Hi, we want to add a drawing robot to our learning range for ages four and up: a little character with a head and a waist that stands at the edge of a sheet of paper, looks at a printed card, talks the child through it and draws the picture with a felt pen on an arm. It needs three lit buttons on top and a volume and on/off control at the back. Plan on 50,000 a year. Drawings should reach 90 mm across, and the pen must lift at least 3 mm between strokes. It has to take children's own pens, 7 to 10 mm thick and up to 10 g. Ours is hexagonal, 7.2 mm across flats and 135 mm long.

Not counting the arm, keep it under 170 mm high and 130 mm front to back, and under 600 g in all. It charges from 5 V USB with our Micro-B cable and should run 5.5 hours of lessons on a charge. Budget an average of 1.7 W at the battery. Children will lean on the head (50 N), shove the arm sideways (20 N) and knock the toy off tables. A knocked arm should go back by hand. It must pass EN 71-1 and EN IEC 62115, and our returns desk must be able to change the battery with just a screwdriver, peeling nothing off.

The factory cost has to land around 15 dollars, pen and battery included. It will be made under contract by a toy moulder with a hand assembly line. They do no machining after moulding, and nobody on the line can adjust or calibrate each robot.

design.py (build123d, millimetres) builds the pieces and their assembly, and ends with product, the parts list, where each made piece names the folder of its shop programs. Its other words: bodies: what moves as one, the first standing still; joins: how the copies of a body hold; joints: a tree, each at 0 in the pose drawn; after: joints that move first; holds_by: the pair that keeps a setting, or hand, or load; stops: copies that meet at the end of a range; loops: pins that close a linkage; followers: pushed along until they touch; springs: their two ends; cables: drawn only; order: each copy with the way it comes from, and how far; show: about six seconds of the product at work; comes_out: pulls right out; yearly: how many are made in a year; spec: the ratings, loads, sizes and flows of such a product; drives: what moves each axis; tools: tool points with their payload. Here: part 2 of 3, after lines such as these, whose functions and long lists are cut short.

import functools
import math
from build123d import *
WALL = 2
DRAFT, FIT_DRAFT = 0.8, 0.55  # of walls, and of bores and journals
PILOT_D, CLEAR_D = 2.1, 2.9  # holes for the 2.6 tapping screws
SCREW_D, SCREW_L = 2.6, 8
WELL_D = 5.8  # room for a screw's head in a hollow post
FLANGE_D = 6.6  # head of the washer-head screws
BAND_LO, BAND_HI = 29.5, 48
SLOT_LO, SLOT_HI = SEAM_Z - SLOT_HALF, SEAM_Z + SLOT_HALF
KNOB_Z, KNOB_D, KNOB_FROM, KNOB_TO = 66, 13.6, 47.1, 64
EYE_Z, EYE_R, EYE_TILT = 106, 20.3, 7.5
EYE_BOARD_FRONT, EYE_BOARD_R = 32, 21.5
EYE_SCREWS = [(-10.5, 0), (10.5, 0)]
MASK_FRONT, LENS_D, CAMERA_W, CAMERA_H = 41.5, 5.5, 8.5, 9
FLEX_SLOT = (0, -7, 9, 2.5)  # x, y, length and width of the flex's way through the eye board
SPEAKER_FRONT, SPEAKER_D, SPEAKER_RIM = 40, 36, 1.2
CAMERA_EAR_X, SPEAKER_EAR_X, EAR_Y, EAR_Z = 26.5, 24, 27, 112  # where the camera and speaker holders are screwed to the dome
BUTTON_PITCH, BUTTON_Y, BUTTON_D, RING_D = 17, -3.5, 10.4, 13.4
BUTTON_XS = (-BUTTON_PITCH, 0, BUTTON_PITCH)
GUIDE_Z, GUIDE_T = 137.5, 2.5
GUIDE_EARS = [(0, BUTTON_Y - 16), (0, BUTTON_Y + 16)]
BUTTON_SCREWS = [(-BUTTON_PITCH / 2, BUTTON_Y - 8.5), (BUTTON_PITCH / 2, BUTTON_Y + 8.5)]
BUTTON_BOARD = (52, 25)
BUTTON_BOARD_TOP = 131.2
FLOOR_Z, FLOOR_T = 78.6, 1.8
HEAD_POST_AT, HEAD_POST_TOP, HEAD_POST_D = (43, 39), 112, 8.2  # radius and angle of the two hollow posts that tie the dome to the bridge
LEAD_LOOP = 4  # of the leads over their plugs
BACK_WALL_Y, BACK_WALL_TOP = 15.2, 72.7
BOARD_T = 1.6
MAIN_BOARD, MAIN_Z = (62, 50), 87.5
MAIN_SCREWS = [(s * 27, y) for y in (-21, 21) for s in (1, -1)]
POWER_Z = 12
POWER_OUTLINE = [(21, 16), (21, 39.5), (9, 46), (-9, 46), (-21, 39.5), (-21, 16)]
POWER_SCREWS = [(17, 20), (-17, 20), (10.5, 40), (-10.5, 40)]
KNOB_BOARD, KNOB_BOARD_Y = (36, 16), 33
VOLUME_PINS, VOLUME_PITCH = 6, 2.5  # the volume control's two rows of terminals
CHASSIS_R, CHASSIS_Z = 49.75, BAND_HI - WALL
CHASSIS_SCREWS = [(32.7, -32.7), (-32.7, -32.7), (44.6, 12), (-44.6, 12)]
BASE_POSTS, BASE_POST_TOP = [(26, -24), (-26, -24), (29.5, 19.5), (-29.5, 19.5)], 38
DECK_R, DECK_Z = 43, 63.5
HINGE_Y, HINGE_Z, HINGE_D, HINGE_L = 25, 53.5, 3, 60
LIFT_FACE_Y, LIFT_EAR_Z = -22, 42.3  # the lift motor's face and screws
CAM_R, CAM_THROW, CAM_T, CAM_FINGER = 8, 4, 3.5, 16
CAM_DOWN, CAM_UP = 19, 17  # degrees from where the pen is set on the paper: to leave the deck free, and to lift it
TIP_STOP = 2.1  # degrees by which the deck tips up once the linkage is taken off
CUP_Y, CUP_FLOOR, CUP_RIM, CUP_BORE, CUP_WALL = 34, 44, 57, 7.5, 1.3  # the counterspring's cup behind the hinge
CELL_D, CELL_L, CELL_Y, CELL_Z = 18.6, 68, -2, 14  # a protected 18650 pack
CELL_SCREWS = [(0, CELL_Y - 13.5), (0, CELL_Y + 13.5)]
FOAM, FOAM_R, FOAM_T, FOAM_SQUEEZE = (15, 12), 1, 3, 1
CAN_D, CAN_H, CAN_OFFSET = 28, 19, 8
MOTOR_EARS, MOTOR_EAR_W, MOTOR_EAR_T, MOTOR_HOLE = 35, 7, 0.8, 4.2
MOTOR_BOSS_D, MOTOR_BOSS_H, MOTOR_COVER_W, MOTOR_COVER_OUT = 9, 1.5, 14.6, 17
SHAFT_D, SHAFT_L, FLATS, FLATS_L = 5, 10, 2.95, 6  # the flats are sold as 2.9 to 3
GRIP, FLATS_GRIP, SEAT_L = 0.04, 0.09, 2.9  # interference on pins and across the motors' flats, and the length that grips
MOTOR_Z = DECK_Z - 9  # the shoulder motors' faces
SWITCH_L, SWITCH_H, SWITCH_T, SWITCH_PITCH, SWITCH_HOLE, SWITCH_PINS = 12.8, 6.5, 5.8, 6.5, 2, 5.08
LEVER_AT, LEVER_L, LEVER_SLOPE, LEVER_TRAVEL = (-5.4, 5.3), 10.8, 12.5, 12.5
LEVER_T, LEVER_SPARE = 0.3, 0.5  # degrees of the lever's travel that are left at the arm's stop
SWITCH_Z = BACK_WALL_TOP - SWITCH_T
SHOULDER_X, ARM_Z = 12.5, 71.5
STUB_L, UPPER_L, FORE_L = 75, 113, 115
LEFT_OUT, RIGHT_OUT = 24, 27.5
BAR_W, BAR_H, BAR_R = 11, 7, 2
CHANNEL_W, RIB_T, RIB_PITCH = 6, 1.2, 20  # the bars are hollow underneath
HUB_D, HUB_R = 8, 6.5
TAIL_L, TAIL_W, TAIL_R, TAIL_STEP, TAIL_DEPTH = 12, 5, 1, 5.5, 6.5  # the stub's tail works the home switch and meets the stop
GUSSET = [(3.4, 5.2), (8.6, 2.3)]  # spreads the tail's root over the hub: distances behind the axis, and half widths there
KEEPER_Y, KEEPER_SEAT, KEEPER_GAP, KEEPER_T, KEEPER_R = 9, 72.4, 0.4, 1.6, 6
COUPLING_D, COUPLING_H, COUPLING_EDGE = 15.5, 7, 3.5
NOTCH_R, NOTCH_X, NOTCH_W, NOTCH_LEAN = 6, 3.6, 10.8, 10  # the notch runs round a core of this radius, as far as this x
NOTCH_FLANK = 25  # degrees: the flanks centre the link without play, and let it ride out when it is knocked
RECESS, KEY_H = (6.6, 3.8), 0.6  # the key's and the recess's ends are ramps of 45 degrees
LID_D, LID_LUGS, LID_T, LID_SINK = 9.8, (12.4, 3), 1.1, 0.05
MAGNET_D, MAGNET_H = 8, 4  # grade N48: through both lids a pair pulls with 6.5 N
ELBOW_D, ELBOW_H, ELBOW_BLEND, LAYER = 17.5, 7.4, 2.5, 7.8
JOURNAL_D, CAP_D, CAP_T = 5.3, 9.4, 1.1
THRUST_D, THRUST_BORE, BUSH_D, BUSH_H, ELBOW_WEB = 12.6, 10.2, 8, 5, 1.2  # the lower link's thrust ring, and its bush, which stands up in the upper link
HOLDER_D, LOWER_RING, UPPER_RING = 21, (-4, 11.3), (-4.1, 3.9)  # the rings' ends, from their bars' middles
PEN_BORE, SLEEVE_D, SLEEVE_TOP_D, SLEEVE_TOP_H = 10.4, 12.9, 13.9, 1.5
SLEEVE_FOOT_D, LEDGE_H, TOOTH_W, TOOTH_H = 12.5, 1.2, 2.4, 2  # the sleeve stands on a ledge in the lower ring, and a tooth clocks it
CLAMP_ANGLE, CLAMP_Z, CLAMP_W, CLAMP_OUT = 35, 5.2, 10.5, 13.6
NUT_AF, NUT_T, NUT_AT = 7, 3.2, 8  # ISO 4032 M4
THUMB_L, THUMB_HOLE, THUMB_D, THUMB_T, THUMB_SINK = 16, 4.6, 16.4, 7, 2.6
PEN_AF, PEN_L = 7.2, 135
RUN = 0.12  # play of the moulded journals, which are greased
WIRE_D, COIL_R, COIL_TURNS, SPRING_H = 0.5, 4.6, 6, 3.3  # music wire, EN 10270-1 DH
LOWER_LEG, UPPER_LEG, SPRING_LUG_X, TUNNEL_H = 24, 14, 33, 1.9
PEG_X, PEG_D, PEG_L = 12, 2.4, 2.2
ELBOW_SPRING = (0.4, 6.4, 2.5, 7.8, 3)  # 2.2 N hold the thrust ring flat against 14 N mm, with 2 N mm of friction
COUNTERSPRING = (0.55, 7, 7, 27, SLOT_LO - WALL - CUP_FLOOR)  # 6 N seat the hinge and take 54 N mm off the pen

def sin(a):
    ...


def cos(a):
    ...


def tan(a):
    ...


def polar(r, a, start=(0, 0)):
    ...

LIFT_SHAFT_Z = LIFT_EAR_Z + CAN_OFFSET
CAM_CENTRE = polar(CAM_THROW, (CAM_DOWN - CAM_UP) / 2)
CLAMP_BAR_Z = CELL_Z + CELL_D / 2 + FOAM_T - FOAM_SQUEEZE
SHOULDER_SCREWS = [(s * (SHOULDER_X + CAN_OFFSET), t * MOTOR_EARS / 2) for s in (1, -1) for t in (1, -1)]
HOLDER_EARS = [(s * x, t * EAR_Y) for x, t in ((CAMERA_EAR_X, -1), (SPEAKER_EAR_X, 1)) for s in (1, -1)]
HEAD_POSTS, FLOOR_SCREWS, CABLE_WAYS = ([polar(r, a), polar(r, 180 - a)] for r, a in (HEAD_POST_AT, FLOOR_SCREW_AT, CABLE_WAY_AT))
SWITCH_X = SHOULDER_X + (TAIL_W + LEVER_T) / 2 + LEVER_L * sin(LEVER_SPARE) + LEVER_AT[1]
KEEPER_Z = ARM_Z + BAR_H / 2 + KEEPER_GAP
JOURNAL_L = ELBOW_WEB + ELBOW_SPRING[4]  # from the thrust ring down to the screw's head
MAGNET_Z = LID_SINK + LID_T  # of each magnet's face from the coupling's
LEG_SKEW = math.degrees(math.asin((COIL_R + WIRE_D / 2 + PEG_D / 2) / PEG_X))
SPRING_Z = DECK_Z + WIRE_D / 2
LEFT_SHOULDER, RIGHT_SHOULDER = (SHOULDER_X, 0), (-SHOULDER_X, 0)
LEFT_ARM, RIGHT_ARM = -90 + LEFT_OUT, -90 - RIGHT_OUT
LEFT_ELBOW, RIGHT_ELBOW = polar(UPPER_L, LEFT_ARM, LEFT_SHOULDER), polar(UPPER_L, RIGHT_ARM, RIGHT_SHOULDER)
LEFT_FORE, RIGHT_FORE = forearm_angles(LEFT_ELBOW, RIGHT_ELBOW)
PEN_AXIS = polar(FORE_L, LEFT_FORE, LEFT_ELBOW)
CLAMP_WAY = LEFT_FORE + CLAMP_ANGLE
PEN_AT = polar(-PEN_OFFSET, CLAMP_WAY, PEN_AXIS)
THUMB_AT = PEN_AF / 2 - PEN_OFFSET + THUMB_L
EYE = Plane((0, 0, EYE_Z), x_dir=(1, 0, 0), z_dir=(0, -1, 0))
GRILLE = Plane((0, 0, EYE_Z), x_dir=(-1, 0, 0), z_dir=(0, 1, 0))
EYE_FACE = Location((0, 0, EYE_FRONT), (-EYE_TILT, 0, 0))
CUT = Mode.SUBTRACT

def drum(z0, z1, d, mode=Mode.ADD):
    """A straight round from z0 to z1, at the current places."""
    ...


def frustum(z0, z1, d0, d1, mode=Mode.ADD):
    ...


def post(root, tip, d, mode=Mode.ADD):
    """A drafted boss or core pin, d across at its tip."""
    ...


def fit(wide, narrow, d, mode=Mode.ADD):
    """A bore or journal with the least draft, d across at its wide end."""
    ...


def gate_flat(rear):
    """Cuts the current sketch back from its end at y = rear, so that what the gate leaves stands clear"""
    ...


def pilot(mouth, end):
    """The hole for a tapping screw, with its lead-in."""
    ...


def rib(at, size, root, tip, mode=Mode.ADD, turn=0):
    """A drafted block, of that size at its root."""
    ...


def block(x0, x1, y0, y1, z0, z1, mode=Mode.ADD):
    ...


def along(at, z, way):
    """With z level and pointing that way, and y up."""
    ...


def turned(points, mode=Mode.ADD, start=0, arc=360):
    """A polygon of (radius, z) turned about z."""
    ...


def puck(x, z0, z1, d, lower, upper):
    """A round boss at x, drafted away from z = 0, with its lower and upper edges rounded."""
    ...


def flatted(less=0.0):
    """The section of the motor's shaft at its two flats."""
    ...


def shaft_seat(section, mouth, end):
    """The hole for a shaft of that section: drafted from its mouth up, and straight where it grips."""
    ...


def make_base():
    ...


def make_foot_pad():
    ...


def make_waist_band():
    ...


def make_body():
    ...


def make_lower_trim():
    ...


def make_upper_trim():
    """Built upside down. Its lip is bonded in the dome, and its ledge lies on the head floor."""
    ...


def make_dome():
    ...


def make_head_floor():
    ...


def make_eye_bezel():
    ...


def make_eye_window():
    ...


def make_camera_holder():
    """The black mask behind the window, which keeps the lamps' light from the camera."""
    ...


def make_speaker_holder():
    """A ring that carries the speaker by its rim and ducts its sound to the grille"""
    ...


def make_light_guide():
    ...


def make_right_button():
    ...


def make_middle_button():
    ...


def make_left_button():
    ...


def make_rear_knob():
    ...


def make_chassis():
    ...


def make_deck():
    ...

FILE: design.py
def make_arm_keeper():
    """It keeps the stubs down on their shafts, and its pad stops the deck at the head floor"""
    top, pad_y = KEEPER_Z + KEEPER_T, 1.5 - KEEPER_R
    with BuildPart() as keeper:
        with BuildSketch(Plane.XY.offset(KEEPER_Z)):
            SlotCenterToCenter(2 * SHOULDER_X, 2 * KEEPER_R)
            with Locations((0, KEEPER_Y / 2 + 2.1)):
                RectangleRounded(13, KEEPER_Y + 4.2, 3)
        extrude(amount=KEEPER_T)
        rib((0, pad_y), (6, 1.5), top, FLOOR_Z - (HINGE_Y - pad_y + 0.75) * tan(TIP_STOP))
        with Locations((0, KEEPER_Y)):
            post(KEEPER_Z, KEEPER_SEAT, WELL_D + 2.2)
            post(top, KEEPER_SEAT + KEEPER_T, WELL_D - 0.2, CUT)
            drum(KEEPER_SEAT, KEEPER_SEAT + KEEPER_T, CLEAR_D, CUT)
        rib((0, KEEPER_Y + 4.2), (1.3, 3), KEEPER_SEAT, KEEPER_SEAT + 1, CUT)
    return keeper.part


def coil_spring(wire, outside, coils, free, fitted):
    with BuildPart() as spring:
        drum(0, fitted, outside)
        drum(0, fitted, outside - 2 * wire, CUT)
    return spring.part


def make_counterspring():
    return coil_spring(*COUNTERSPRING)


def make_elbow_spring():
    return coil_spring(*ELBOW_SPRING)


def make_lift_cam():
    """An eccentric with a finger that homes against the chassis"""
    with BuildPart() as cam:
        with BuildSketch():
            with Locations((-CAM_CENTRE[0], CAM_CENTRE[1])):
                Circle(CAM_R)
            with Locations(Rot(0, 0, -CAM_DOWN) * Pos(3 - CAM_FINGER, BAND_HI - LIFT_SHAFT_Z + 1.5)):
                RectangleRounded(6, 3, 0.6)
        extrude(amount=CAM_T)
        post(CAM_T, FLATS_L, SHAFT_D + 3)
        extrude(flatted(FLATS_GRIP), FLATS_L, mode=CUT)
    return cam.part


def make_cell_clamp():
    span = math.dist(*CELL_SCREWS)
    with BuildPart() as clamp:
        with BuildSketch():
            RectangleRounded(16, span + 8, 3)
            with Locations((0, span / 2), (0, -span / 2)):
                Circle(CLEAR_D / 2, mode=CUT)
        extrude(amount=WALL)
        for side in (1, -1):
            rib((side * 5.5, 0), (1.3, span + 2), WALL, WALL + 3)
    return clamp.part


def make_cell_pad():
    with BuildPart() as pad:
        with BuildSketch():
            RectangleRounded(*FOAM, FOAM_R)
        extrude(amount=FOAM_T)
    return pad.part


# Linkage: each link lies along x from its inner joint, with its bar's middle on z = 0

def bar(x0, x1, more=0.0, mode=Mode.ADD):
    """A length of bar, whose ends lean by the draft."""
    lean = BAR_H * tan(DRAFT)
    with BuildPart() as length:
        with BuildSketch(Plane.YZ.offset(x0 - lean)):
            RectangleRounded(BAR_W + 2 * more, BAR_H, BAR_R)
        extrude(amount=x1 - x0 + 2 * lean)
        with BuildSketch(Plane.XZ):
            Polygon((x0 + lean, -BAR_H), (x1 + lean, -BAR_H), (x1 - lean, BAR_H), (x0 - lean, BAR_H), align=None)
        extrude(amount=BAR_W, both=True, mode=Mode.INTERSECT)
    add(length.part, mode=mode)


def channel(x0, x1):
    """Pockets in a bar's underside, with cross ribs between them."""
    count = max(round((x1 - x0) / RIB_PITCH), 1)
    pitch = (x1 - x0 + RIB_T) / count
    with BuildSketch(Plane.XY.offset(-BAR_H / 2)) as pockets:
        with Locations(((x0 + x1) / 2, 0)):
            with GridLocations(pitch, 0, count, 1):
                RectangleRounded(pitch - RIB_T, CHANNEL_W, 1)
    extrude(pockets.sketch, BAR_H - WALL, taper=DRAFT, mode=CUT)


def lid_outline(more=0.0):
    """A magnet's lid with the two lugs that clock it, in the current sketch."""
    Circle((LID_D + more) / 2)
    SlotOverall(LID_LUGS[0] + more, LID_LUGS[1] + more, rotation=90)


def tongue(more=0.0):
    """The end of the outer link's bar, under the coupling's face; with more, the notch for it, which fits only at the flanks."""
    depth = BAR_H / 2 + 0.1
    foot, lean = NOTCH_W / 2 - depth * tan(NOTCH_FLANK), depth * tan(NOTCH_LEAN)
    with BuildPart() as end:
        with BuildSketch(Plane.YZ):
            Polygon((-NOTCH_W / 2, 0), (-foot, -depth), (foot, -depth), (NOTCH_W / 2, 0), align=None)
        extrude(amount=COUPLING_D)
        with BuildSketch(Plane.XZ):
            Polygon((NOTCH_X - more, 0), (NOTCH_X - more + lean, -depth), (COUPLING_D, -depth), (COUPLING_D, 0), align=None)
        extrude(amount=BAR_W, both=True, mode=Mode.INTERSECT)
        frustum(0, -depth, 2 * (NOTCH_R - more), 2 * (NOTCH_R - more + lean), CUT)
    return end.part


def half_coupling(length):
    """The upper half of the coupling boss, with so much bar. The stub's half is the same, turned over."""
    with BuildPart() as room:
        post(-BAR_H / 2 - 0.1, 0, COUPLING_D + 0.2)
        add(tongue(), mode=CUT)
    with BuildPart() as half:
        bar(NOTCH_X - 1, length)
        add(room.part, mode=CUT)
        puck(0, 0, COUPLING_H, COUPLING_D, 0, COUPLING_EDGE)
        add(Rot(0, 180, 0) * tongue(0.08), mode=CUT)
        with BuildSketch():
            lid_outline(0.1)
        extrude(amount=MAGNET_Z, mode=CUT)
        fit(MAGNET_Z, MAGNET_Z + MAGNET_H + 0.05, MAGNET_D + 0.15, CUT)
    return half.part


def journal_d(z):
    """The elbow's journal, so far above the thrust ring."""
    return JOURNAL_D - 2 * (ELBOW_H - WALL - z) * tan(FIT_DRAFT)


def elbow_top(x):
    """The upper boss of an elbow, with the journal."""
    face = -ELBOW_H / 2
    puck(x, face, -face, ELBOW_D, 2.2, 3.4)
    fillet(edges(Select.NEW), ELBOW_BLEND)
    with Locations((x, 0)):
        post(face, -face - WALL, THRUST_BORE, CUT)
        end = face - JOURNAL_L  # the screw seats here, so the joint turns free and can't undo it
        fit(-face - WALL, end + 0.3, JOURNAL_D)
        frustum(end + 0.3, end, journal_d(0.3 - JOURNAL_L), journal_d(0.3 - JOURNAL_L) - 0.6)
        pilot(end, -face - 1.7)


def elbow_bottom(x):
    """The lower boss of an elbow, with thrust ring and bush, and the room for spring, screw and cap."""
    top = LAYER - ELBOW_H / 2
    puck(x, -ELBOW_H / 2, ELBOW_H / 2, ELBOW_D, 3.4, 2.2)
    fillet(edges(Select.NEW), ELBOW_BLEND)
    with Locations((x, 0)):
        drum(ELBOW_H / 2, top, THRUST_D)
        post(top, top + BUSH_H, BUSH_D)
        fit(top + BUSH_H, top - ELBOW_WEB, journal_d(BUSH_H) + RUN, CUT)
        frustum(top + BUSH_H - 0.3, top + BUSH_H, journal_d(BUSH_H - 0.3) + RUN, journal_d(BUSH_H) + RUN + 0.6, CUT)
        post(-ELBOW_H / 2, top - ELBOW_WEB, FLANGE_D + 0.8, CUT)
        drum(-ELBOW_H / 2, CAP_T - ELBOW_H / 2, CAP_D + 0.1, CUT)


def make_stub_arm():
    flats = MOTOR_Z + SHAFT_L - FLATS_L - ARM_Z
    with BuildPart() as stub:
        add(Location((STUB_L, 0, 0), (0, 180, 0)) * half_coupling(STUB_L))
        puck(0, -BAR_H / 2, BAR_H / 2, 2 * HUB_R, 0, 0)
        channel(HUB_R + 1, STUB_L - COUPLING_D / 2 - 0.3)
        for root, depth in ((HUB_R - WALL, BAR_H / 2), (TAIL_STEP, TAIL_DEPTH)):  # the tail, which steps down behind the spring
            with BuildSketch(Plane.XY.reverse()):
                with Locations((-(root + TAIL_L) / 2, 0)):
                    RectangleRounded(TAIL_L - root, TAIL_W, TAIL_R)
            extrude(amount=depth, taper=DRAFT)
        with BuildSketch(Plane.XY.reverse()):
            Polygon(*[(-x, y) for x, y in GUSSET], *[(-x, -y) for x, y in GUSSET[::-1]], align=None)
        extrude(amount=BAR_H / 2, taper=DRAFT)
        foot = flats - 1.8
        fit(-BAR_H / 2, foot, HUB_D + 2 * (ARM_Z - BAR_H / 2 - DECK_Z) * tan(FIT_DRAFT))
        chamfer(stub.edges().sort_by(Axis.Z)[0], 0.3)
        drum(foot, flats, SHAFT_D + 0.3, CUT)
        shaft_seat(flatted(FLATS_GRIP), flats, flats + FLATS_L + 0.2)
        post(BAR_H / 2, WALL - BAR_H / 2, 2 * (HUB_R - WALL), CUT)  # cored from above
        post(WALL - BAR_H / 2, flats + FLATS_L + 1.6, HUB_D - 4.6, CUT)
        with Locations((PEG_X, 0)):  # the spring's upper leg bears on this peg
            post(BAR_H / 2 - WALL, -BAR_H / 2 - PEG_L, PEG_D - 0.04)
    return stub.part


def outer_link(elbow):
    length = UPPER_L - STUB_L
    with BuildPart() as link:
        add(half_coupling(length - ELBOW_D / 4))
        elbow(length)
        channel(COUPLING_D / 2 + 0.3, length - ELBOW_D / 2 + 1)
    return link.part


def make_left_outer_link():
    return outer_link(elbow_top)


def make_right_outer_link():
    return outer_link(elbow_bottom)


def key(more=0.0):
    """The key of the outer link's lid, under the coupling's face; with more at its sides, the recess for it."""
    half, depth = RECESS[0] / 2, LID_SINK + KEY_H
    with BuildPart() as ramped:
        with BuildSketch(Plane.XZ):
            Polygon((-half - LID_SINK, LID_SINK), (depth - half, -depth), (half - depth, -depth), (half + LID_SINK, LID_SINK), align=None)
        extrude(amount=RECESS[1] / 2 + more, both=True)
    return ramped.part


def make_magnet_cover():
    """The stub's lid, under z = 0. Its magnet lies at the bottom of the recess, where nothing touches it."""
    with BuildPart() as cover:
        with BuildSketch(Plane.XY.offset(-MAGNET_Z)):
            lid_outline()
            gate_flat(LID_LUGS[0] / 2)
        extrude(amount=LID_T)
        add(key(0.15), mode=CUT)
        with BuildSketch():
            Rectangle(RECESS[0] - 2 * (LID_SINK + KEY_H), RECESS[1] + 0.3)
        extrude(amount=-MAGNET_Z, mode=CUT)
    return cover.part


def make_magnet_holder():
    """The outer link's lid, over z = 0. It shuts its magnet in, and its key stands in the stub's recess"""
    with BuildPart() as holder:
        with BuildSketch(Plane.XY.offset(LID_SINK)):
            lid_outline()
            gate_flat(LID_LUGS[0] / 2)
        extrude(amount=LID_T)
        add(key())
    return holder.part


SLEEVE_ENDS = (LOWER_RING[0] + LEDGE_H, 2 * LAYER + UPPER_RING[1] - 0.1)


def sleeve_seat_d(z):
    return SLEEVE_FOOT_D + 2 * (z - SLEEVE_ENDS[0]) * tan(FIT_DRAFT)


CLAMP = Location((FORE_L, 0, CLAMP_Z), CLAMP_ANGLE)


def make_left_forearm():
    top = LOWER_RING[1] - CLAMP_Z
    with BuildPart() as pad:
        rib((CLAMP_OUT / 2 + 4, 0), (CLAMP_OUT - 8, CLAMP_W), -CLAMP_Z, top)
        fillet(pad.edges().filter_by(Axis.Z, tolerance=2).group_by(Axis.X)[-1], 1.2)
    with BuildPart() as pocket:  # the nut drops in from above
        rib((NUT_AT + NUT_T / 2 - 0.1, 0), (NUT_T + 0.4, NUT_AF + 0.4), top, -NUT_AF / 2 / cos(30))
        with Locations(Location((0, 0, 0), (0, 90, 0))):
            post(CLAMP_OUT, 0, THUMB_HOLE - 0.2)
    with BuildPart() as forearm:
        bar(ELBOW_D / 4, FORE_L - SLEEVE_D / 2 - 1)
        elbow_bottom(0)
        puck(FORE_L, *LOWER_RING, HOLDER_D, 2.8, 0.3)
        with Locations((FORE_L, 0)):
            fit(LOWER_RING[1], SLEEVE_ENDS[0], sleeve_seat_d(LOWER_RING[1]) + 0.1, CUT)
        rib(polar(-SLEEVE_D / 2, CLAMP_ANGLE, (FORE_L, 0)), (3, TOOTH_W), SLEEVE_ENDS[0], SLEEVE_ENDS[0] + TOOTH_H, turn=CLAMP_ANGLE)
        with Locations((FORE_L, 0)):
            post(LOWER_RING[0], SLEEVE_ENDS[0] + TOOTH_H, PEN_BORE + 0.2, CUT)
        add(CLAMP * pad.part)
        add(CLAMP * pocket.part, mode=CUT)
        channel(ELBOW_D / 2 - 1, FORE_L - HOLDER_D / 2 + 1)
    return forearm.part


def make_right_forearm():
    with BuildPart() as forearm:
        bar(ELBOW_D / 4, FORE_L - SLEEVE_D / 2 - 1)
        elbow_top(0)
        puck(FORE_L, *UPPER_RING, HOLDER_D, 0.4, 3.3)
        with Locations((FORE_L, 0)):
            for end in UPPER_RING:
                fit(end, 0, SLEEVE_D + RUN + 2 * abs(end) * tan(FIT_DRAFT), CUT)
            post(UPPER_RING[1], UPPER_RING[1] - SLEEVE_TOP_H - 0.1, SLEEVE_TOP_D + 0.3, CUT)
        channel(ELBOW_D / 2 - 1, FORE_L - HOLDER_D / 2 - 0.2)
    return forearm.part


def make_pen_sleeve():
    """The journal of the pen joint. Its bore takes pens up to 10 mm. It is bonded at its foot, whose ledge sets the joint's end play."""
    low, high = SLEEVE_ENDS
    r, step, neck = PEN_BORE / 2, LOWER_RING[1], high - SLEEVE_TOP_H + 0.1
    with BuildPart() as sleeve:
        turned([(r, CLAMP_Z + 2.5), (r + 0.11, low), (SLEEVE_FOOT_D / 2 - 0.2, low), (SLEEVE_FOOT_D / 2, low + 0.5), (sleeve_seat_d(step) / 2, step),
                (SLEEVE_D / 2, step + 0.2), (SLEEVE_D / 2, neck), (SLEEVE_TOP_D / 2, neck), (SLEEVE_TOP_D / 2, high), (r + 0.4, high), (r + 0.11, high - 0.4)])
        with Locations(Location((0, 0, CLAMP_Z), (0, 90, 0))):
            drum(0, SLEEVE_D, THUMB_HOLE + 0.2, CUT)
        block(-SLEEVE_D, 0, -TOOTH_W / 2 - 0.08, TOOTH_W / 2 + 0.08, low, low + TOOTH_H + 0.3, CUT)
    return sleeve.part


def make_elbow_cap():
    with BuildPart() as cap:
        drum(0, CAP_T, CAP_D)
        chamfer(cap.edges().sort_by(Axis.Z)[-1], 0.2)
    return cap.part


def make_thumb_knob():
    """Moulded over the head of the M4 screw, in that screw's coordinates."""
    with BuildPart() as knob:
        puck(0, -THUMB_SINK, THUMB_T - THUMB_SINK, THUMB_D, 1.6, 2.6)
        with PolarLocations(THUMB_D / 2 + 0.35, 20):  # fine flutes for the fingers
            frustum(-THUMB_SINK, 0.5, 1.5, 0.8, CUT)
        turned([(4.6, -THUMB_SINK), (5.9, -THUMB_SINK), (5.8, -0.4), (4.7, -0.4)], CUT)
        add(make_thumb_screw(), mode=CUT)
    return knob.part


def spring_turn(out):
    """Degrees of coil between the legs, with the arm so far out."""
    return 360 * COIL_TURNS + 90 + out + LEG_SKEW


def torsion_spring(out, side):
    """It keeps the gears of a shoulder against one flank. The lower leg lies on z = 0 and points outward."""
    turn = spring_turn(out)
    with BuildPart() as spring:
        with BuildLine() as path:
            coil = Helix(SPRING_H * 360 / turn, SPRING_H, COIL_R, lefthand=side < 0, mode=Mode.PRIVATE).rotate(Axis.Z, 90)
            Line(coil @ 0 + (side * LOWER_LEG, 0, 0), coil @ 0)
            add(coil)
            way = coil % 1
            Line(coil @ 1, coil @ 1 + Vector(way.X, way.Y).normalized() * UPPER_LEG)
        with BuildSketch(Plane(coil @ 0 + (side * LOWER_LEG, 0, 0), z_dir=(-side, 0, 0))):
            Circle(WIRE_D / 2)
        sweep(path=path.wire(), is_frenet=True)
    return spring.part


def make_left_spring():
    return torsion_spring(LEFT_OUT, 1)


def make_right_spring():
    return torsion_spring(RIGHT_OUT, -1)



def make_main_board():
    with BuildPart() as board:
        with BuildSketch():
            RectangleRounded(*MAIN_BOARD, 4)
            with Locations(*MAIN_SCREWS):
                Circle(CLEAR_D / 2, mode=CUT)
        extrude(amount=BOARD_T)
    return board.part


def make_power_board():
    with BuildPart() as board:
        with BuildSketch():
            Polygon(*POWER_OUTLINE, align=None)
            with Locations(*POWER_SCREWS):
                Circle(CLEAR_D / 2, mode=CUT)
        extrude(amount=BOARD_T)
    return board.part


def make_eye_board():
    with BuildPart() as board:
        with BuildSketch():
            Circle(EYE_BOARD_R)
            with Locations(*EYE_SCREWS):
                Circle(CLEAR_D / 2, mode=CUT)
            with Locations(FLEX_SLOT[:2]):
                SlotOverall(*FLEX_SLOT[2:], mode=CUT)
        extrude(amount=BOARD_T)
    return board.part


def make_button_board():
    with BuildPart() as board:
        with BuildSketch():
            RectangleRounded(*BUTTON_BOARD, 2)
            with Locations(*[(x, y - BUTTON_Y) for x, y in BUTTON_SCREWS]):
                Circle(CLEAR_D / 2, mode=CUT)
            with Locations(*[(x, y - BUTTON_Y) for x, y in GUIDE_EARS]):
                Circle(4.2, mode=CUT)  # the driver's way to the light guide's screws
        extrude(amount=BOARD_T)
    return board.part


KNOB_BOARD_UP = SLOT_LO + KNOB_BOARD[1] / 2 - KNOB_Z  # the board's middle over the knob's axis


def make_knob_board():
    with BuildPart() as board:
        with BuildSketch():
            with Locations((0, KNOB_BOARD_UP)):
                Rectangle(*KNOB_BOARD)
        extrude(amount=BOARD_T)
    return board.part


# Bought parts

def cross_recess(top):
    for size in ((2.4, 0.6), (0.6, 2.4)):
        with Locations((0, 0, top - 0.6)):
            Box(*size, 1.2, mode=CUT)


def make_screw():
    with BuildPart() as screw:
        turned([(0, -SCREW_L), (0.25, -SCREW_L), (SCREW_D / 2, 2.1 - SCREW_L), (SCREW_D / 2, 0), (2.45, 0), (2.45, 1.25), (1.65, 2.15), (0, 2.15)])
        cross_recess(2.15)
    return screw.part


def make_flanged_screw():
    with BuildPart() as screw:
        turned([(0, -SCREW_L), (0.25, -SCREW_L), (SCREW_D / 2, 2.1 - SCREW_L), (SCREW_D / 2, 0), (FLANGE_D / 2, 0), (FLANGE_D / 2, 0.6), (2.3, 0.6), (2.3, 1.4), (1.6, 2.2), (0, 2.2)])
        cross_recess(2.2)
    return screw.part


@functools.cache
def make_thumb_screw():
    with BuildPart() as screw:
        with BuildSketch():
            RegularPolygon(NUT_AF / 2, 6, major_radius=False)
        extrude(amount=2.8)
        drum(0.5 - THUMB_L, 0, 4)
        frustum(-THUMB_L, 0.5 - THUMB_L, 3.1, 4)
    return screw.part


def make_clamp_nut():
    with BuildPart() as nut:
        with BuildSketch():
            RegularPolygon(NUT_AF / 2, 6, major_radius=False)
            Circle(2, mode=CUT)
        extrude(amount=NUT_T)
    return nut.part


def make_hinge_pin():
    with BuildPart() as pin:
        drum(0, HINGE_L, HINGE_D)
        drum(HINGE_L - 5.5, HINGE_L, HINGE_D + GRIP)  # the knurl, which bites deeper than this plain round
        chamfer([pin.edges().filter_by(GeomType.CIRCLE).sort_by(Axis.Z)[k] for k in (0, -1)], 0.3)
    return pin.part


def make_magnet():
    with BuildPart() as magnet:
        drum(0, MAGNET_H, MAGNET_D)
        chamfer(magnet.edges().filter_by(GeomType.CIRCLE), 0.15)
    return magnet.part

def make_stepper():
    with BuildPart() as motor:
        with Locations((0, -CAN_OFFSET)):
            drum(-CAN_H, 0, CAN_D)
        fillet(motor.edges().group_by(Axis.Z)[0], 0.8)
        with BuildSketch(Plane.XY.offset(-MOTOR_EAR_T)):
            with Locations((0, -CAN_OFFSET)):
                SlotOverall(MOTOR_EARS + MOTOR_EAR_W, MOTOR_EAR_W)
                with GridLocations(MOTOR_EARS, 0, 2, 1):
                    Circle(MOTOR_HOLE / 2, mode=CUT)
        extrude(amount=MOTOR_EAR_T)
        drum(0, MOTOR_BOSS_H, MOTOR_BOSS_D)
        drum(-6, MOTOR_BOSS_H, SHAFT_D + 0.1, CUT)
    return motor.part


def make_stepper_cover():
    with BuildPart() as cover:
        block(-MOTOR_COVER_W / 2, MOTOR_COVER_W / 2, -CAN_OFFSET - MOTOR_COVER_OUT, -CAN_OFFSET, 1 - CAN_H, -1.5)
        fillet(cover.edges().filter_by(Axis.Z), 1)
        with Locations((0, -CAN_OFFSET)):
            drum(-CAN_H, 0, CAN_D, CUT)
    return cover.part


def make_stepper_shaft():
    with BuildPart() as shaft:
        drum(-5.5, SHAFT_L - FLATS_L, SHAFT_D)
        extrude(Pos(0, 0, SHAFT_L - FLATS_L) * flatted(), FLATS_L)
    return shaft.part


def make_home_switch():
    with BuildPart() as case:
        block(-SWITCH_L / 2, SWITCH_L / 2, -1.5, SWITCH_H - 1.5, 0, SWITCH_T)
        chamfer(case.edges().filter_by(Axis.Z), 0.4)
        with GridLocations(SWITCH_PITCH, 0, 2, 1):
            drum(0, SWITCH_T, SWITCH_HOLE, CUT)
        with Locations((-1.5, SWITCH_H - 2.9, SWITCH_T / 2)):
            Box(2.5, 2.8, 1.7, mode=CUT)  # the plunger's guide
        with Locations((*LEVER_AT, SWITCH_T / 2)):
            Cylinder(0.65, 3.4, mode=CUT)
        with Locations(*[(x, -3.25, SWITCH_T / 2) for x in (-SWITCH_PINS, 0, SWITCH_PINS)]):
            Box(0.5, 3.5, 1.2)  # terminals
    return case.part


def make_home_switch_lever():
    with BuildPart() as lever:
        with Locations(Location((*LEVER_AT, SWITCH_T / 2), LEVER_SLOPE)):
            Cylinder(0.6, 3.2)
            with Locations((LEVER_L / 2, 0)):
                Box(LEVER_L, LEVER_T, 3.2)
        with Locations(Location((-1.5, SWITCH_H - 1.45, SWITCH_T / 2), (90, 0, 0))):
            Cylinder(0.8, 2.1)  # the plunger
    return lever.part


def make_tact_switch():
    with BuildPart() as body:
        block(-3, 3, -3, 3, 0, 3.5)
        with Locations((0, 0, 0.15)):
            with GridLocations(7.5, 4.5, 2, 2):
                Box(1.5, 0.7, 0.3)
        drum(2.25, 3.5, 3.6, CUT)
    return body.part


def make_tact_plunger():
    with BuildPart() as plunger:
        drum(2.5, 5, 3.5)
    return plunger.part


def make_volume_control():
    with BuildPart() as body:
        block(-4.75, 4.75, -4.75, 4.75, 0, 10)
        fillet(body.edges().filter_by(Axis.Z), 0.8)
        drum(10, 15, 7)
        drum(8, 15, 6.1, CUT)
        with Locations((-VOLUME_PINS, 0, 2.5)):
            with GridLocations(0, VOLUME_PITCH, 1, 3):
                Box(3, 0.8, 5)  # the track's terminals
        with Locations((VOLUME_PINS, 0, 1.5)):
            with GridLocations(0, 2 * VOLUME_PITCH, 1, 2):
                Box(3, 0.8, 3)  # the switch's terminals
    return body.part


def make_volume_shaft():
    with BuildPart() as shaft:
        drum(8.2, 25, 6)
        chamfer(shaft.edges().sort_by(Axis.Z)[-1], 0.5)
        block(-4, 4, 1.5, 4, 18, 25, CUT)
    return shaft.part


def make_speaker():
    with BuildPart() as basket:
        turned([(0, -3), (14.5, -3), (14.8, -0.7), (15.6, -0.7), (15.6, 0), (18, 0), (18, -1.2), (15.3, -1.2), (14.9, -3.5), (8, -3.5), (8, -5), (7.5, -5.5), (0, -5.5)])
        with PolarLocations(11.25, 6):
            drum(-4, -2, 3, CUT)
        block(-3, 3, -14, -8.4, -4.1, -3.5)  # terminal strip
    return basket.part


def make_speaker_cone():
    with BuildPart() as cone:
        line = [(0, -1), (3, -1.3), (5.8, -2.4), (12.3, -0.7), (13.5, -0.45), (14.8, -0.7), (15.55, -0.7)]
        turned(line + [(r, z + 0.25) for r, z in line[::-1]])
    return cone.part


def make_camera():
    with BuildPart() as camera:
        block(-CAMERA_W / 2, CAMERA_W / 2, -CAMERA_W / 2, CAMERA_W / 2, 0, 4.5)
        drum(4.5, CAMERA_H - 1.2, 7.5)
        drum(CAMERA_H - 1.2, CAMERA_H, LENS_D)
        frustum(CAMERA_H - 0.6, CAMERA_H, 1.6, 3, CUT)
    return camera.part


def make_cell():
    with BuildPart() as cell:
        drum(-CELL_L / 2, CELL_L / 2, CELL_D)
        fillet(cell.edges().filter_by(GeomType.CIRCLE), 0.8)
    return cell.part


def make_felt_pen():
    shoulder, end = 19, PEN_L - 6.5
    with BuildPart() as pen:
        turned([(0, 0), (0.5, 0.1), (1.1, 1.8), (1.2, 5.5), (2, 5.5), (2.15, 11), (2.95, shoulder), (3.8, shoulder), (3.8, end - 1), (4.1, end - 1), (4.1, end), (3, end), (2.95, PEN_L - 0.4), (2.6, PEN_L), (0, PEN_L)])
        drum(shoulder, end - 1, PEN_AF + 2, CUT)
        with BuildSketch(Plane.XY.offset(shoulder)):
            RegularPolygon(PEN_AF / 2, 6, major_radius=False, rotation=30)
        extrude(amount=end - 1 - shoulder)
    return pen.part


# Where the pieces stand

def spot(at, z, turn=0):
    return Location((*at, z), turn)


def hanging(at, z, turn=0):
    """Upside down: a screw that is driven upward."""
    return Location((*at, z), turn) * Rot(180, 0, 0)


LEFT_COUPLING, RIGHT_COUPLING = polar(STUB_L, LEFT_ARM, LEFT_SHOULDER), polar(STUB_L, RIGHT_ARM, RIGHT_SHOULDER)
COUPLINGS = [(LEFT_COUPLING, LEFT_ARM), (RIGHT_COUPLING, RIGHT_ARM)]
SHOULDERS = [(LEFT_SHOULDER, LEFT_ARM), (RIGHT_SHOULDER, RIGHT_ARM)]
LEFT_FORE_Z, RIGHT_FORE_Z = ARM_Z - LAYER, ARM_Z + LAYER
ELBOWS = [(LEFT_ELBOW, LEFT_FORE_Z), (RIGHT_ELBOW, ARM_Z)]  # with the level of the lower link
THUMB_Z = LEFT_FORE_Z + CLAMP_Z
LIFT_MOTOR = along((0, LIFT_FACE_Y), LIFT_SHAFT_Z, 90)
MOTORS = [spot(LEFT_SHOULDER, MOTOR_Z, 90), spot(RIGHT_SHOULDER, MOTOR_Z, -90), LIFT_MOTOR]
SWITCHES = [hanging((SWITCH_X, BACK_WALL_Y), BACK_WALL_TOP, -90), spot((-SWITCH_X, BACK_WALL_Y), SWITCH_Z, -90)]
ELBOW_SEATS = [(at, z + LAYER - ELBOW_H / 2 - JOURNAL_L) for at, z in ELBOWS]  # of the screws' heads
KNOB_AXIS = along((0, KNOB_BOARD_Y), KNOB_Z, 90)
THUMB = along(polar(THUMB_AT, CLAMP_WAY, PEN_AXIS), THUMB_Z, CLAMP_WAY)
BUTTONS = [(x, BUTTON_Y) for x in BUTTON_XS]

# Sockets on the boards, in each board's coordinates: the middle of the row of pins, and its heading from pin 1
MAIN_SOCKETS = {"left motor": ((26.5, 8.2), -90), "lift motor": ((26.5, -8.2), -90), "right motor": ((-26.5, 8.2), 90), "power": ((-26.5, -8.2), 90),
                "left home": ((17, 21), 0), "speaker": ((8.5, 21), 0), "knob": ((-3.5, 21), 0), "right home": ((-17, 21), 0),
                "buttons": ((15.5, -21), 180), "eye": ((-18, -21), 180)}
CAMERA_SOCKET = (-2, -19.6)
POWER_SOCKETS = {"cell": (7, 19.5), "main": (-6, 19.5)}
EYE_SOCKET, BUTTON_SOCKET, KNOB_SOCKET = (0, 9), (12, -9.4), (-11.8, 4)
XH_PITCH, PH_PITCH, ZH_PITCH, PICO_PITCH, FLEX_PITCH, PLUG_TOP = 2.5, 2, 1.5, 1.25, 0.5, 11  # of the plugs' pins, and where the wires leave them
# No lead fits a socket with other pins: of the two-wire leads, the eye's has a JST ZH plug, the speaker's a Molex PicoBlade, and the home switches' a JST PH
SOCKET_PITCH = {"left motor": XH_PITCH, "lift motor": XH_PITCH, "right motor": XH_PITCH, "eye": ZH_PITCH, "speaker": PICO_PITCH}
LEAD_D, LEAD_PITCH, FLEX_T = 0.8, 1, 0.3
ARCH_Z = MAIN_Z + PLUG_TOP + LEAD_LOOP

if __name__ == "__main__":
    screw, flanged_screw = make_screw(), make_flanged_screw()
    stepper, stepper_cover, stepper_shaft = make_stepper(), make_stepper_cover(), make_stepper_shaft()
    home_switch, home_switch_lever = make_home_switch(), make_home_switch_lever()
    tact_switch, tact_plunger = make_tact_switch(), make_tact_plunger()
    stub_arm, magnet, elbow_cap = make_stub_arm(), make_magnet(), make_elbow_cap()
    magnet_cover, magnet_holder, elbow_spring = make_magnet_cover(), make_magnet_holder(), make_elbow_spring()
    assembly = Compound(children=[
        Location() * make_body(),  # Body-1
        Location() * make_base(),  # Base-1
        Location() * make_foot_pad(),  # Foot pad-1
        Location() * make_waist_band(),  # Waist band-1
        Pos(0, 0, SLOT_LO) * make_lower_trim(),  # Lower trim-1
        Location((0, 0, SLOT_HI), (0, 180, 0)) * make_upper_trim(),  # Upper trim-1
        Location() * make_dome(),  # Head dome-1
        Location() * make_head_floor(),  # Head floor-1
        EYE.location * make_eye_bezel(),  # Eye bezel-1
        EYE.location * EYE_FACE * make_eye_window(),  # Eye window-1
        EYE.location * make_camera_holder(),  # Camera holder-1
        EYE.offset(EYE_BOARD_FRONT - BOARD_T).location * make_eye_board(),  # Eye board-1
        EYE.offset(EYE_BOARD_FRONT).location * make_camera(),  # Camera-1
        GRILLE.location * make_speaker_holder(),  # Speaker holder-1
        GRILLE.offset(SPEAKER_FRONT).location * Rot(0, 0, 180) * make_speaker(),  # Speaker-1
        GRILLE.offset(SPEAKER_FRONT).location * make_speaker_cone(),  # Speaker cone-1
        Location() * make_light_guide(),  # Light guide-1
        Pos(*BUTTONS[0]) * make_right_button(),  # Right button-1
        Pos(*BUTTONS[1]) * make_middle_button(),  # Middle button-1
        Pos(*BUTTONS[2]) * make_left_button(),  # Left button-1
        Pos(0, BUTTON_Y, BUTTON_BOARD_TOP - BOARD_T) * make_button_board(),  # Button board-1
        *[spot(at, BUTTON_BOARD_TOP) * tact_switch for at in BUTTONS],  # Button switch
        *[spot(at, BUTTON_BOARD_TOP) * tact_plunger for at in BUTTONS],  # Button switch plunger
        Pos(0, 0, MAIN_Z) * make_main_board(),  # Main board-1
        KNOB_AXIS * Pos(0, 0, -BOARD_T) * make_knob_board(),  # Knob board-1
        KNOB_AXIS * make_volume_control(),  # Volume control-1
        KNOB_AXIS * make_volume_shaft(),  # Volume shaft-1
        along((0, KNOB_FROM), KNOB_Z, 90) * make_rear_knob(),  # Rear knob-1
        Pos(0, 0, POWER_Z) * make_power_board(),  # Power board-1
        along((0, CELL_Y), CELL_Z, 0) * make_cell(),  # Cell-1
        Pos(0, CELL_Y, CLAMP_BAR_Z) * make_cell_clamp(),  # Cell clamp-1
        Pos(0, CELL_Y, CLAMP_BAR_Z - FOAM_T) * make_cell_pad(),  # Cell pad-1
        Location() * make_chassis(),  # Chassis-1
        Location() * make_deck(),  # Deck-1
        along((-HINGE_L / 2, HINGE_Y), HINGE_Z, 0) * make_hinge_pin(),  # Hinge pin-1
        Pos(0, CUP_Y, CUP_FLOOR) * make_counterspring(),  # Counterspring-1
        Location() * make_arm_keeper(),  # Arm keeper-1
        *[place * stepper for place in MOTORS],  # Stepper motor
        *[place * stepper_cover for place in MOTORS],  # Stepper cover
        *[spot(at, MOTOR_Z, way) * stepper_shaft for at, way in SHOULDERS],  # Stepper shaft
        LIFT_MOTOR * stepper_shaft,  # Stepper shaft-3
        LIFT_MOTOR * Pos(0, 0, SHAFT_L - FLATS_L) * make_lift_cam(),  # Lift cam-1
        *[place * home_switch for place in SWITCHES],  # Home switch
        *[place * home_switch_lever for place in SWITCHES],  # Home switch lever
        spot(LEFT_SHOULDER, SPRING_Z) * make_left_spring(),  # Left torsion spring-1
        spot(RIGHT_SHOULDER, SPRING_Z) * make_right_spring(),  # Right torsion spring-1
        *[spot(at, ARM_Z, way) * stub_arm for at, way in SHOULDERS],  # Stub arm
        spot(LEFT_COUPLING, ARM_Z, LEFT_ARM) * make_left_outer_link(),  # Left outer link-1
        spot(RIGHT_COUPLING, ARM_Z, RIGHT_ARM) * make_right_outer_link(),  # Right outer link-1
        *[spot(at, ARM_Z, way) * magnet_cover for at, way in COUPLINGS],  # Magnet cover
        *[spot(at, ARM_Z, way) * magnet_holder for at, way in COUPLINGS],  # Magnet holder
        *[spot(at, ARM_Z + z) * magnet for z in (-MAGNET_Z - MAGNET_H, MAGNET_Z) for at, _ in COUPLINGS],  # Round magnet
        spot(LEFT_ELBOW, LEFT_FORE_Z, LEFT_FORE) * make_left_forearm(),  # Left forearm-1
        spot(RIGHT_ELBOW, RIGHT_FORE_Z, RIGHT_FORE) * make_right_forearm(),  # Right forearm-1
        *[spot(at, z - ELBOW_H / 2) * elbow_cap for at, z in ELBOWS],  # Elbow cap
        spot(PEN_AXIS, LEFT_FORE_Z, CLAMP_WAY) * make_pen_sleeve(),  # Pen sleeve-1
        along(polar(NUT_AT, CLAMP_WAY, PEN_AXIS), THUMB_Z, CLAMP_WAY) * Rot(0, 0, 90) * make_clamp_nut(),  # Clamp nut-1
        THUMB * make_thumb_screw(),  # Thumb screw-1
        THUMB * make_thumb_knob(),  # Thumb knob-1
        spot(PEN_AT, 0, CLAMP_WAY) * make_felt_pen(),  # Felt pen-1
        *[spot(at, z) * elbow_spring for at, z in ELBOW_SEATS],  # Elbow spring
        *[hanging(at, z) * flanged_screw for at, z in ELBOW_SEATS],  # Elbow screw
        *[hanging(at, MOTOR_Z - MOTOR_EAR_T) * flanged_screw for at in SHOULDER_SCREWS],  # Motor screw
        *[along((s * MOTOR_EARS / 2, LIFT_FACE_Y), LIFT_EAR_Z, 90) * flanged_screw for s in (1, -1)],  # Motor screw
        *[hanging(at, CHASSIS_Z) * screw for at in CHASSIS_SCREWS],  # Chassis screw
        *[hanging(at, BASE_POST_TOP - WALL) * screw for at in BASE_POSTS],  # Base screw
        *[hanging(at, HEAD_POST_TOP - WALL) * screw for at in HEAD_POSTS],  # Head screw
        *[hanging(at, SLOT_LO - WALL) * screw for at in FLOOR_SCREWS],  # Floor screw
        Pos(0, KEEPER_Y, KEEPER_SEAT + KEEPER_T) * screw,  # Keeper screw-1
        *[hanging(at, EAR_Z - WALL) * screw for at in HOLDER_EARS],  # Holder screw
        *[hanging(at, GUIDE_Z) * screw for at in GUIDE_EARS],  # Guide screw
        *[hanging(at, BUTTON_BOARD_TOP - BOARD_T) * screw for at in BUTTON_SCREWS],  # Button board screw
        *[EYE.location * hanging(at, EYE_BOARD_FRONT - BOARD_T) * screw for at in EYE_SCREWS],  # Eye board screw
        *[spot(at, MAIN_Z + BOARD_T) * screw for at in MAIN_SCREWS],  # Main board screw
        *[spot(at, POWER_Z + BOARD_T) * screw for at in POWER_SCREWS],  # Power board screw
        *[spot(at, CLAMP_BAR_Z + WALL) * screw for at in CELL_SCREWS],  # Cell screw
    ])


TEAL, SILVER = "#40c4c4 plastic", "silver paint"
STEPPER = "small geared stepper 5 V, 1:64, can 28 mm, shaft 5 mm"
HOME_SWITCH = "limit switch with hinged lever, 12.8 x 6.5 x 5.8, 30 V 0.1 A"
TACT_SWITCH = "tactile switch 6 x 6 x 5, surface mount, 1.6 N"
VOLUME_CONTROL = "PCB potentiometer 9 mm, 10k log, with power switch, D shaft 15"
SPEAKER = "small loudspeaker 36 x 5.5, 8 ohm, 0.5 W"
FLANGED_SCREW = {"bought": "washer-head tapping screw for plastics 2.6 x 8", "material": "steel", "finish": "zinc steel", "grams": 0.6,
                 "threads": [{"male": True, "d": SCREW_D, "pitch": -1.17, "from": [0, 0, 0], "to": [0, 0, -SCREW_L]}]}
X, Y, Z = [1, 0, 0], [0, 1, 0], [0, 0, 1]
FRONT, DOWN = [0, -1, 0], [0, 0, -1]
CLAMP_DIRECTION = [cos(CLAMP_WAY), sin(CLAMP_WAY), 0]
BUTTON_NAMES = ["Right button", "Middle button", "Left button"]


def made(names, material, finish):
    return {name: {"folder": name.lower().replace(" ", "_"), "material": material, "finish": finish} for name in names}


def copies(name, *numbers):
    return [f"{name}-{k}" for k in numbers]


def put(names, way=None, travel=None):
    step = {"put": [names] if isinstance(names, str) else names}
    return step | {"from": way, "travel": travel} if way else step


def motor(k):
    return [f"Stepper motor-{k}", f"Stepper cover-{k}", f"Stepper shaft-{k}"]


def shoulders_for(x, y):
    angles = []
    for side, drawn in ((1, LEFT_OUT), (-1, RIGHT_OUT)):
        across = side * x - SHOULDER_X
        reach = math.hypot(across, y)
        bend = math.acos((UPPER_L**2 + reach**2 - FORE_L**2) / (2 * UPPER_L * reach))
        angles.append(round(math.degrees(math.atan2(across, -y) + bend) - drawn, 1))
    return {"left shoulder": angles[0], "right shoulder": angles[1]}


def lever_hinge(k):
    return {"name": ("left", "right")[k] + " home", "type": "hinge", "on": "deck", "moves": ("left", "right")[k] + " lever", "range": [0, LEVER_TRAVEL],
            "at": list((SWITCHES[k] * Pos(*LEVER_AT, SWITCH_T / 2)).position), "axis": (Z, DOWN)[k]}


def harness(colours, *stations, on="frame", d=LEAD_D):
    """Wires side by side through stations of (point, direction) or (point, direction, step from wire to wire). The first station is on that body.
    Between the stations that give the step, the row of wires follows the bends and twists evenly."""
    ways = [Vector(station[1]).normalized() for station in stations]
    steps = [Vector(station[2]) if len(station) == 3 else None for station in stations]
    given = [k for k, step in enumerate(steps) if step is not None]
    for first, last in zip(given, given[1:]):
        rows = [steps[first].normalized() * min(LEAD_PITCH, steps[first].length)]
        for a, b in zip(ways[first:last], ways[first + 1:]):
            rows.append(rows[-1] - (a + b) * (rows[-1].dot(b) / (1 + a.dot(b))))
        twist = rows[-1].get_signed_angle(steps[last], ways[last])
        for k in range(first + 1, last):
            steps[k] = rows[k - first].rotate(Axis((0, 0, 0), ways[k]), twist * (k - first) / (last - first))
    wires = colours.split()
    return [{"d": d, "finish": colour + " plastic",
             "through": [["frame" if k else on, list(Vector(station[0]) + step * (n - (len(wires) - 1) / 2)), list(way)] for k, (station, way, step) in enumerate(zip(stations, ways, steps))]}
            for n, colour in enumerate(wires)]


def socket(name, loop=0):
    """The last stretch of a lead: down from its loop, through its plug to the main board."""
    at, turn = MAIN_SOCKETS[name]
    step = polar(SOCKET_PITCH.get(name, PH_PITCH), turn)
    return [((*at, MAIN_Z + PLUG_TOP + loop), DOWN, step), ((*at, MAIN_Z + BOARD_T), DOWN, step)]


def up_the_bridge(side, dx, name):
    """Through chassis, shelf and head floor, forward under the speaker holder, and over in an arch to a socket."""
    x, y = side * (CABLE_WAYS[0][0] + dx), CABLE_WAYS[0][1]
    (sx, sy), turn = MAIN_SOCKETS[name]
    step = polar(-LEAD_PITCH, turn)
    crest = (x, sy + 10, ARCH_Z + 7) if sy > 0 else (x, sy + 13, ARCH_Z + 11)
    return [((x, y, CHASSIS_Z), Z, step), ((x, y, FLOOR_Z + 4), Z, step), ((x, y - 8.5, MAIN_Z + 9), (0, -0.55, 0.85)), (crest, FRONT), *socket(name, LEAD_LOOP)]


def shoulder_lead(side, name):
    out, z = SHOULDER_X + CAN_OFFSET + MOTOR_COVER_OUT, MOTOR_Z - CAN_H + 4
    return harness(MOTOR_WIRES, ((side * out, 0, z), (side, 0, 0), (0, side * LEAD_PITCH, 0)), ((side * 44, 7.5, z - 1.5), (0, 1, -0.3)), ((side * 40, 20, z - 3), (-side * 0.45, 0.9, 0)),
                   ((side * 30, 32.5, z - 2.5), (-side * 0.72, 0.62, 0.3)), *up_the_bridge(side, 1, name), on="deck")


def home_lead(side, name):
    return harness("white black", ((side * (SWITCH_X + 4), BACK_WALL_Y + SWITCH_PINS / 2, BACK_WALL_TOP - SWITCH_T / 2 + 0.6), (0, 0.85, 0.5), (0, SWITCH_PINS, 0)),
                   ((side * 19, 26.5, BACK_WALL_TOP + 1), (-side, 0.15, 0.05), (0, LEAD_PITCH, 0)), ((side * 8, 28, FLOOR_Z + 1), (-side * 0.1, 0, 1), (0, LEAD_PITCH, 0)),
                   ((side * 12, 29, ARCH_Z), Z), ((side * 14.5, 25, ARCH_Z + 5.2), (side * 0.5, -0.85, 0)), *socket(name, LEAD_LOOP), on="deck")


def power_socket(name):
    return [((*POWER_SOCKETS[name], POWER_Z + z), Z, (PH_PITCH, 0, 0)) for z in (BOARD_T, PLUG_TOP)]


# Supply: USB 5 V 2 A, fused at 1.75 A, either charges the cell (3.7 V, 2.6 Ah, 1.5 A; 1.4 A from USB) or, once the knob's switch is on, feeds the robot (1.2 A), never both.
# A 2 A resettable fuse lies at the cell's plug, ahead of all else on the power board, whose boost converter gives 5 V 1.2 A.
# The main board makes 3.3 V 0.25 A from it for processor, memory, camera and buttons. Its three low-side driver arrays switch the steppers (5 V, 0.2 A each)
# through five-wire leads, and the eye's and the buttons' lamps; its amplifier feeds the speaker (0.5 W). Home switches and buttons are inputs.
# The stop button halts the motors through the processor, and the knob's switch cuts their supply.
MOTOR_WIRES = "blue pink yellow orange red"
CABLES = [
    *shoulder_lead(1, "left motor"),
    *shoulder_lead(-1, "right motor"),
    *harness(MOTOR_WIRES, ((0, LIFT_FACE_Y - CAN_H + 4, LIFT_EAR_Z - MOTOR_COVER_OUT), DOWN, (-LEAD_PITCH, 0, 0)), ((9, -37, 16), X), ((25, -35, 20), (0.85, 0.4, 0.3)),
             ((43, -6, 27), (0.15, 1, 0.1)), ((39.5, 21, 28), (-0.5, 0.85, 0)), ((28, 34, 31), (-0.75, 0.5, 0.4)), *up_the_bridge(1, -1, "lift motor")),
    *harness("red black white yellow", *power_socket("main"), ((0, 25, 31), (0.75, 0.65, 0.1)), ((9, 35, 34), Y), ((0, 42, 34), (-1, 0, 0)), ((-14, 39, 31), (-0.95, -0.3, 0)),
             *up_the_bridge(-1, -1, "power")),
    *harness("red white black", *power_socket("cell"), ((14, 15.5, 31), (0.85, -0.5, 0)), ((31, 10.5, 25), (0.9, -0.1, -0.4)), ((41.5, 4.5, 17), (0, -0.9, -0.4)),
             ((CELL_L / 2, CELL_Y, CELL_Z), (-1, 0, 0), (0, 0, -LEAD_PITCH))),
    *home_lead(1, "left home"),
    *home_lead(-1, "right home"),
    *harness("red yellow black white black", ((-KNOB_SOCKET[0], KNOB_BOARD_Y + 1.2, KNOB_Z + KNOB_SOCKET[1]), Z, (LEAD_PITCH, 0, 0)), ((7, 33.8, FLOOR_Z), (-0.5, -0.2, 0.85), (LEAD_PITCH, 0, 0)),
             ((4.5, 29.8, 90), (0, -0.1, 1)), ((5, 29.5, ARCH_Z), Z), ((0.8, 25, ARCH_Z + 6.6), (-0.7, -0.7, 0)), *socket("knob", LEAD_LOOP)),
    *harness("black red", ((0, SPEAKER_FRONT - 4.1, EYE_Z + 11.2), FRONT, (3.6, 0, 0)), ((0, 22, 122), FRONT), ((1, 4, 123), FRONT), ((3, -2, 117), DOWN), ((5, 6, 110), Y), ((7.5, 17, 106), (0.2, 0.8, -0.5)),
             *socket("speaker")),
    *harness("red black", *[((EYE_SOCKET[0], y - EYE_BOARD_FRONT, EYE_Z + EYE_SOCKET[1]), Y, (ZH_PITCH, 0, 0)) for y in (BOARD_T, PLUG_TOP)],
             ((-5, 2, 116), Y), ((-11, 9, 114), (-1, 0, -0.3)), ((-17, 0, 110), FRONT), ((-18, -15, 106), (0, -0.9, -0.4)), *socket("eye")),
    # The camera's flex is one flat strip; its ten cores are drawn side by side
    *harness("orange " * 10, ((0, -EYE_BOARD_FRONT - 2, EYE_Z - CAMERA_W / 2), DOWN, (FLEX_PITCH, 0, 0)), ((0, BOARD_T / 2 - EYE_BOARD_FRONT, EYE_Z + FLEX_SLOT[1]), Y),
             ((-1, 2, 102), Y), ((-1.2, 5.5, 98.5), DOWN), ((-1.4, 2, 95), FRONT), ((-2, -25, 94.5), FRONT), ((-2, -27.3, 92.2), DOWN),
             ((CAMERA_SOCKET[0], -25, MAIN_Z + BOARD_T + 0.8), Y), ((*CAMERA_SOCKET, MAIN_Z + BOARD_T + 0.3), Y, (FLEX_PITCH, 0, 0)), d=FLEX_T),
    *harness("red blue white white white black", *[((BUTTON_SOCKET[0], BUTTON_Y + BUTTON_SOCKET[1], BUTTON_BOARD_TOP - z), DOWN, (-PH_PITCH, 0, 0)) for z in (BOARD_T, PLUG_TOP)],
             ((13, -6, 114), Y), ((14, 7, 114), Y), ((14.5, 11.5, 109.5), DOWN), ((15, 7, 105), FRONT), ((15.5, -15, 105), FRONT), *socket("buttons")),
]

product = {
    "name": "Children's drawing robot toy with five-bar pen arm",
    "yearly": 50000,
    "pieces": {
        **made(["Body", "Base", "Waist band", "Head dome", "Head floor", "Deck", "Rear knob", *BUTTON_NAMES, "Stub arm", "Left outer link", "Right outer link",
                "Magnet cover", "Magnet holder", "Left forearm", "Right forearm", "Elbow cap", "Pen sleeve", "Thumb knob", "Arm keeper"], "ABS", TEAL),
        **made(["Lower trim", "Upper trim"], "ABS", SILVER),
        **made(["Chassis", "Cell clamp", "Camera holder", "Speaker holder"], "ABS", "black plastic"),
        **made(["Eye bezel", "Light guide"], "PC", "clear"),
        **made(["Eye window"], "PC", "#34343c tinted plastic"),
        **made(["Lift cam"], "acetal (POM)", "white plastic"),
        **made(["Foot pad"], "rubber", "dark grey rubber"),
        **made(["Cell pad"], "foam", "black foam"),
        **made(["Left torsion spring", "Right torsion spring", "Elbow spring", "Counterspring"], "spring steel", "steel"),
        **made(["Main board", "Power board", "Button board", "Knob board"], "FR4", "green"),
        **made(["Eye board"], "FR4", "black"),
        "Stepper motor": {"bought": STEPPER, "material": "zinc steel", "finish": "zinc steel", "grams": 38},
        "Stepper cover": {"bought": STEPPER, "material": "abs", "finish": "blue plastic", "grams": 1},
        "Stepper shaft": {"bought": STEPPER, "material": "steel", "finish": "steel", "grams": 2},
        "Home switch": {"bought": HOME_SWITCH, "material": "pbt", "finish": "black plastic", "grams": 0.5},
        "Home switch lever": {"bought": HOME_SWITCH, "material": "stainless steel 301", "finish": "stainless steel", "grams": 0.1},
        "Button switch": {"bought": TACT_SWITCH, "material": "pa6", "finish": "black plastic", "grams": 0.25},
        "Button switch plunger": {"bought": TACT_SWITCH, "material": "pom", "finish": "grey plastic", "grams": 0.03},
        "Volume control": {"bought": VOLUME_CONTROL, "material": "zinc steel", "finish": "zinc steel", "grams": 4},
        "Volume shaft": {"bought": VOLUME_CONTROL, "material": "aluminium", "finish": "aluminium", "grams": 1.1},
        "Speaker": {"bought": SPEAKER, "material": "zinc steel", "finish": "zinc steel", "grams": 8.7},
        "Speaker cone": {"bought": SPEAKER, "material": "polyester film", "finish": "black", "grams": 0.26},
        "Camera": {"bought": "VGA camera module 8.5 x 8.5, serial output, 3.3 V 0.1 W, with 10-way flex", "material": "lcp", "finish": "black plastic", "grams": 0.9},
        "Cell": {"bought": "lithium-ion cell 18650, 3.7 V 2.6 Ah, with protection circuit, 100k B4100 thermistor and 3-way lead", "material": "steel", "finish": "blue plastic", "grams": 47},
        "Felt pen": {"bought": "hexagonal felt pen 7.2 x 135", "material": "PP", "finish": "black plastic", "grams": 5.5},
        "Hinge pin": {"bought": f"steel axle {HINGE_D} x {HINGE_L}, knurled at one end", "material": "steel", "finish": "zinc steel", "grams": 3.3},
        "Round magnet": {"bought": f"MAGNET {MAGNET_D}x{MAGNET_H}"},
        "Clamp nut": {"bought": "ISO4032 M4"},
        "Thumb screw": {"bought": f"ISO4017 M4x{THUMB_L}"},
        "Elbow screw": FLANGED_SCREW,
        "Motor screw": FLANGED_SCREW,
        **{name + " screw": {"bought": f"TAPPING {SCREW_D}x{SCREW_L}"} for name in ("Chassis", "Base", "Head", "Floor", "Keeper", "Holder", "Guide", "Button board", "Eye board", "Main board", "Power board", "Cell")},
    },
    "bodies": {
        "frame": ["Body-1"],
        "deck": ["Deck-1", *copies("Stepper motor", 1, 2), *copies("Stepper cover", 1, 2), *copies("Motor screw", 1, 2, 3, 4), *copies("Home switch", 1, 2),
                 "Left torsion spring-1", "Right torsion spring-1", "Counterspring-1", "Arm keeper-1", "Keeper screw-1"],
        "cam": ["Lift cam-1", "Stepper shaft-3"],
        "left upper arm": ["Stub arm-1", "Stepper shaft-1", "Left outer link-1", "Magnet cover-1", "Magnet holder-1", *copies("Round magnet", 1, 3), "Elbow screw-1", "Elbow spring-1"],
        "right upper arm": ["Stub arm-2", "Stepper shaft-2", "Right outer link-1", "Magnet cover-2", "Magnet holder-2", *copies("Round magnet", 2, 4), "Elbow cap-2"],
        "left forearm": ["Left forearm-1", "Elbow cap-1", "Pen sleeve-1", "Clamp nut-1"],
        "right forearm": ["Right forearm-1", "Elbow screw-2", "Elbow spring-2"],
        "thumb screw": ["Thumb screw-1", "Thumb knob-1"],
        "pen": ["Felt pen-1"],
        "left lever": ["Home switch lever-1"],
        "right lever": ["Home switch lever-2"],
        "knob": ["Rear knob-1", "Volume shaft-1"],
        # A plunger goes down with its cap, but doesn't follow it up through the play
        **{name.lower(): [name + "-1", f"Button switch plunger-{k}"] for k, name in enumerate(BUTTON_NAMES, 1)},
    },
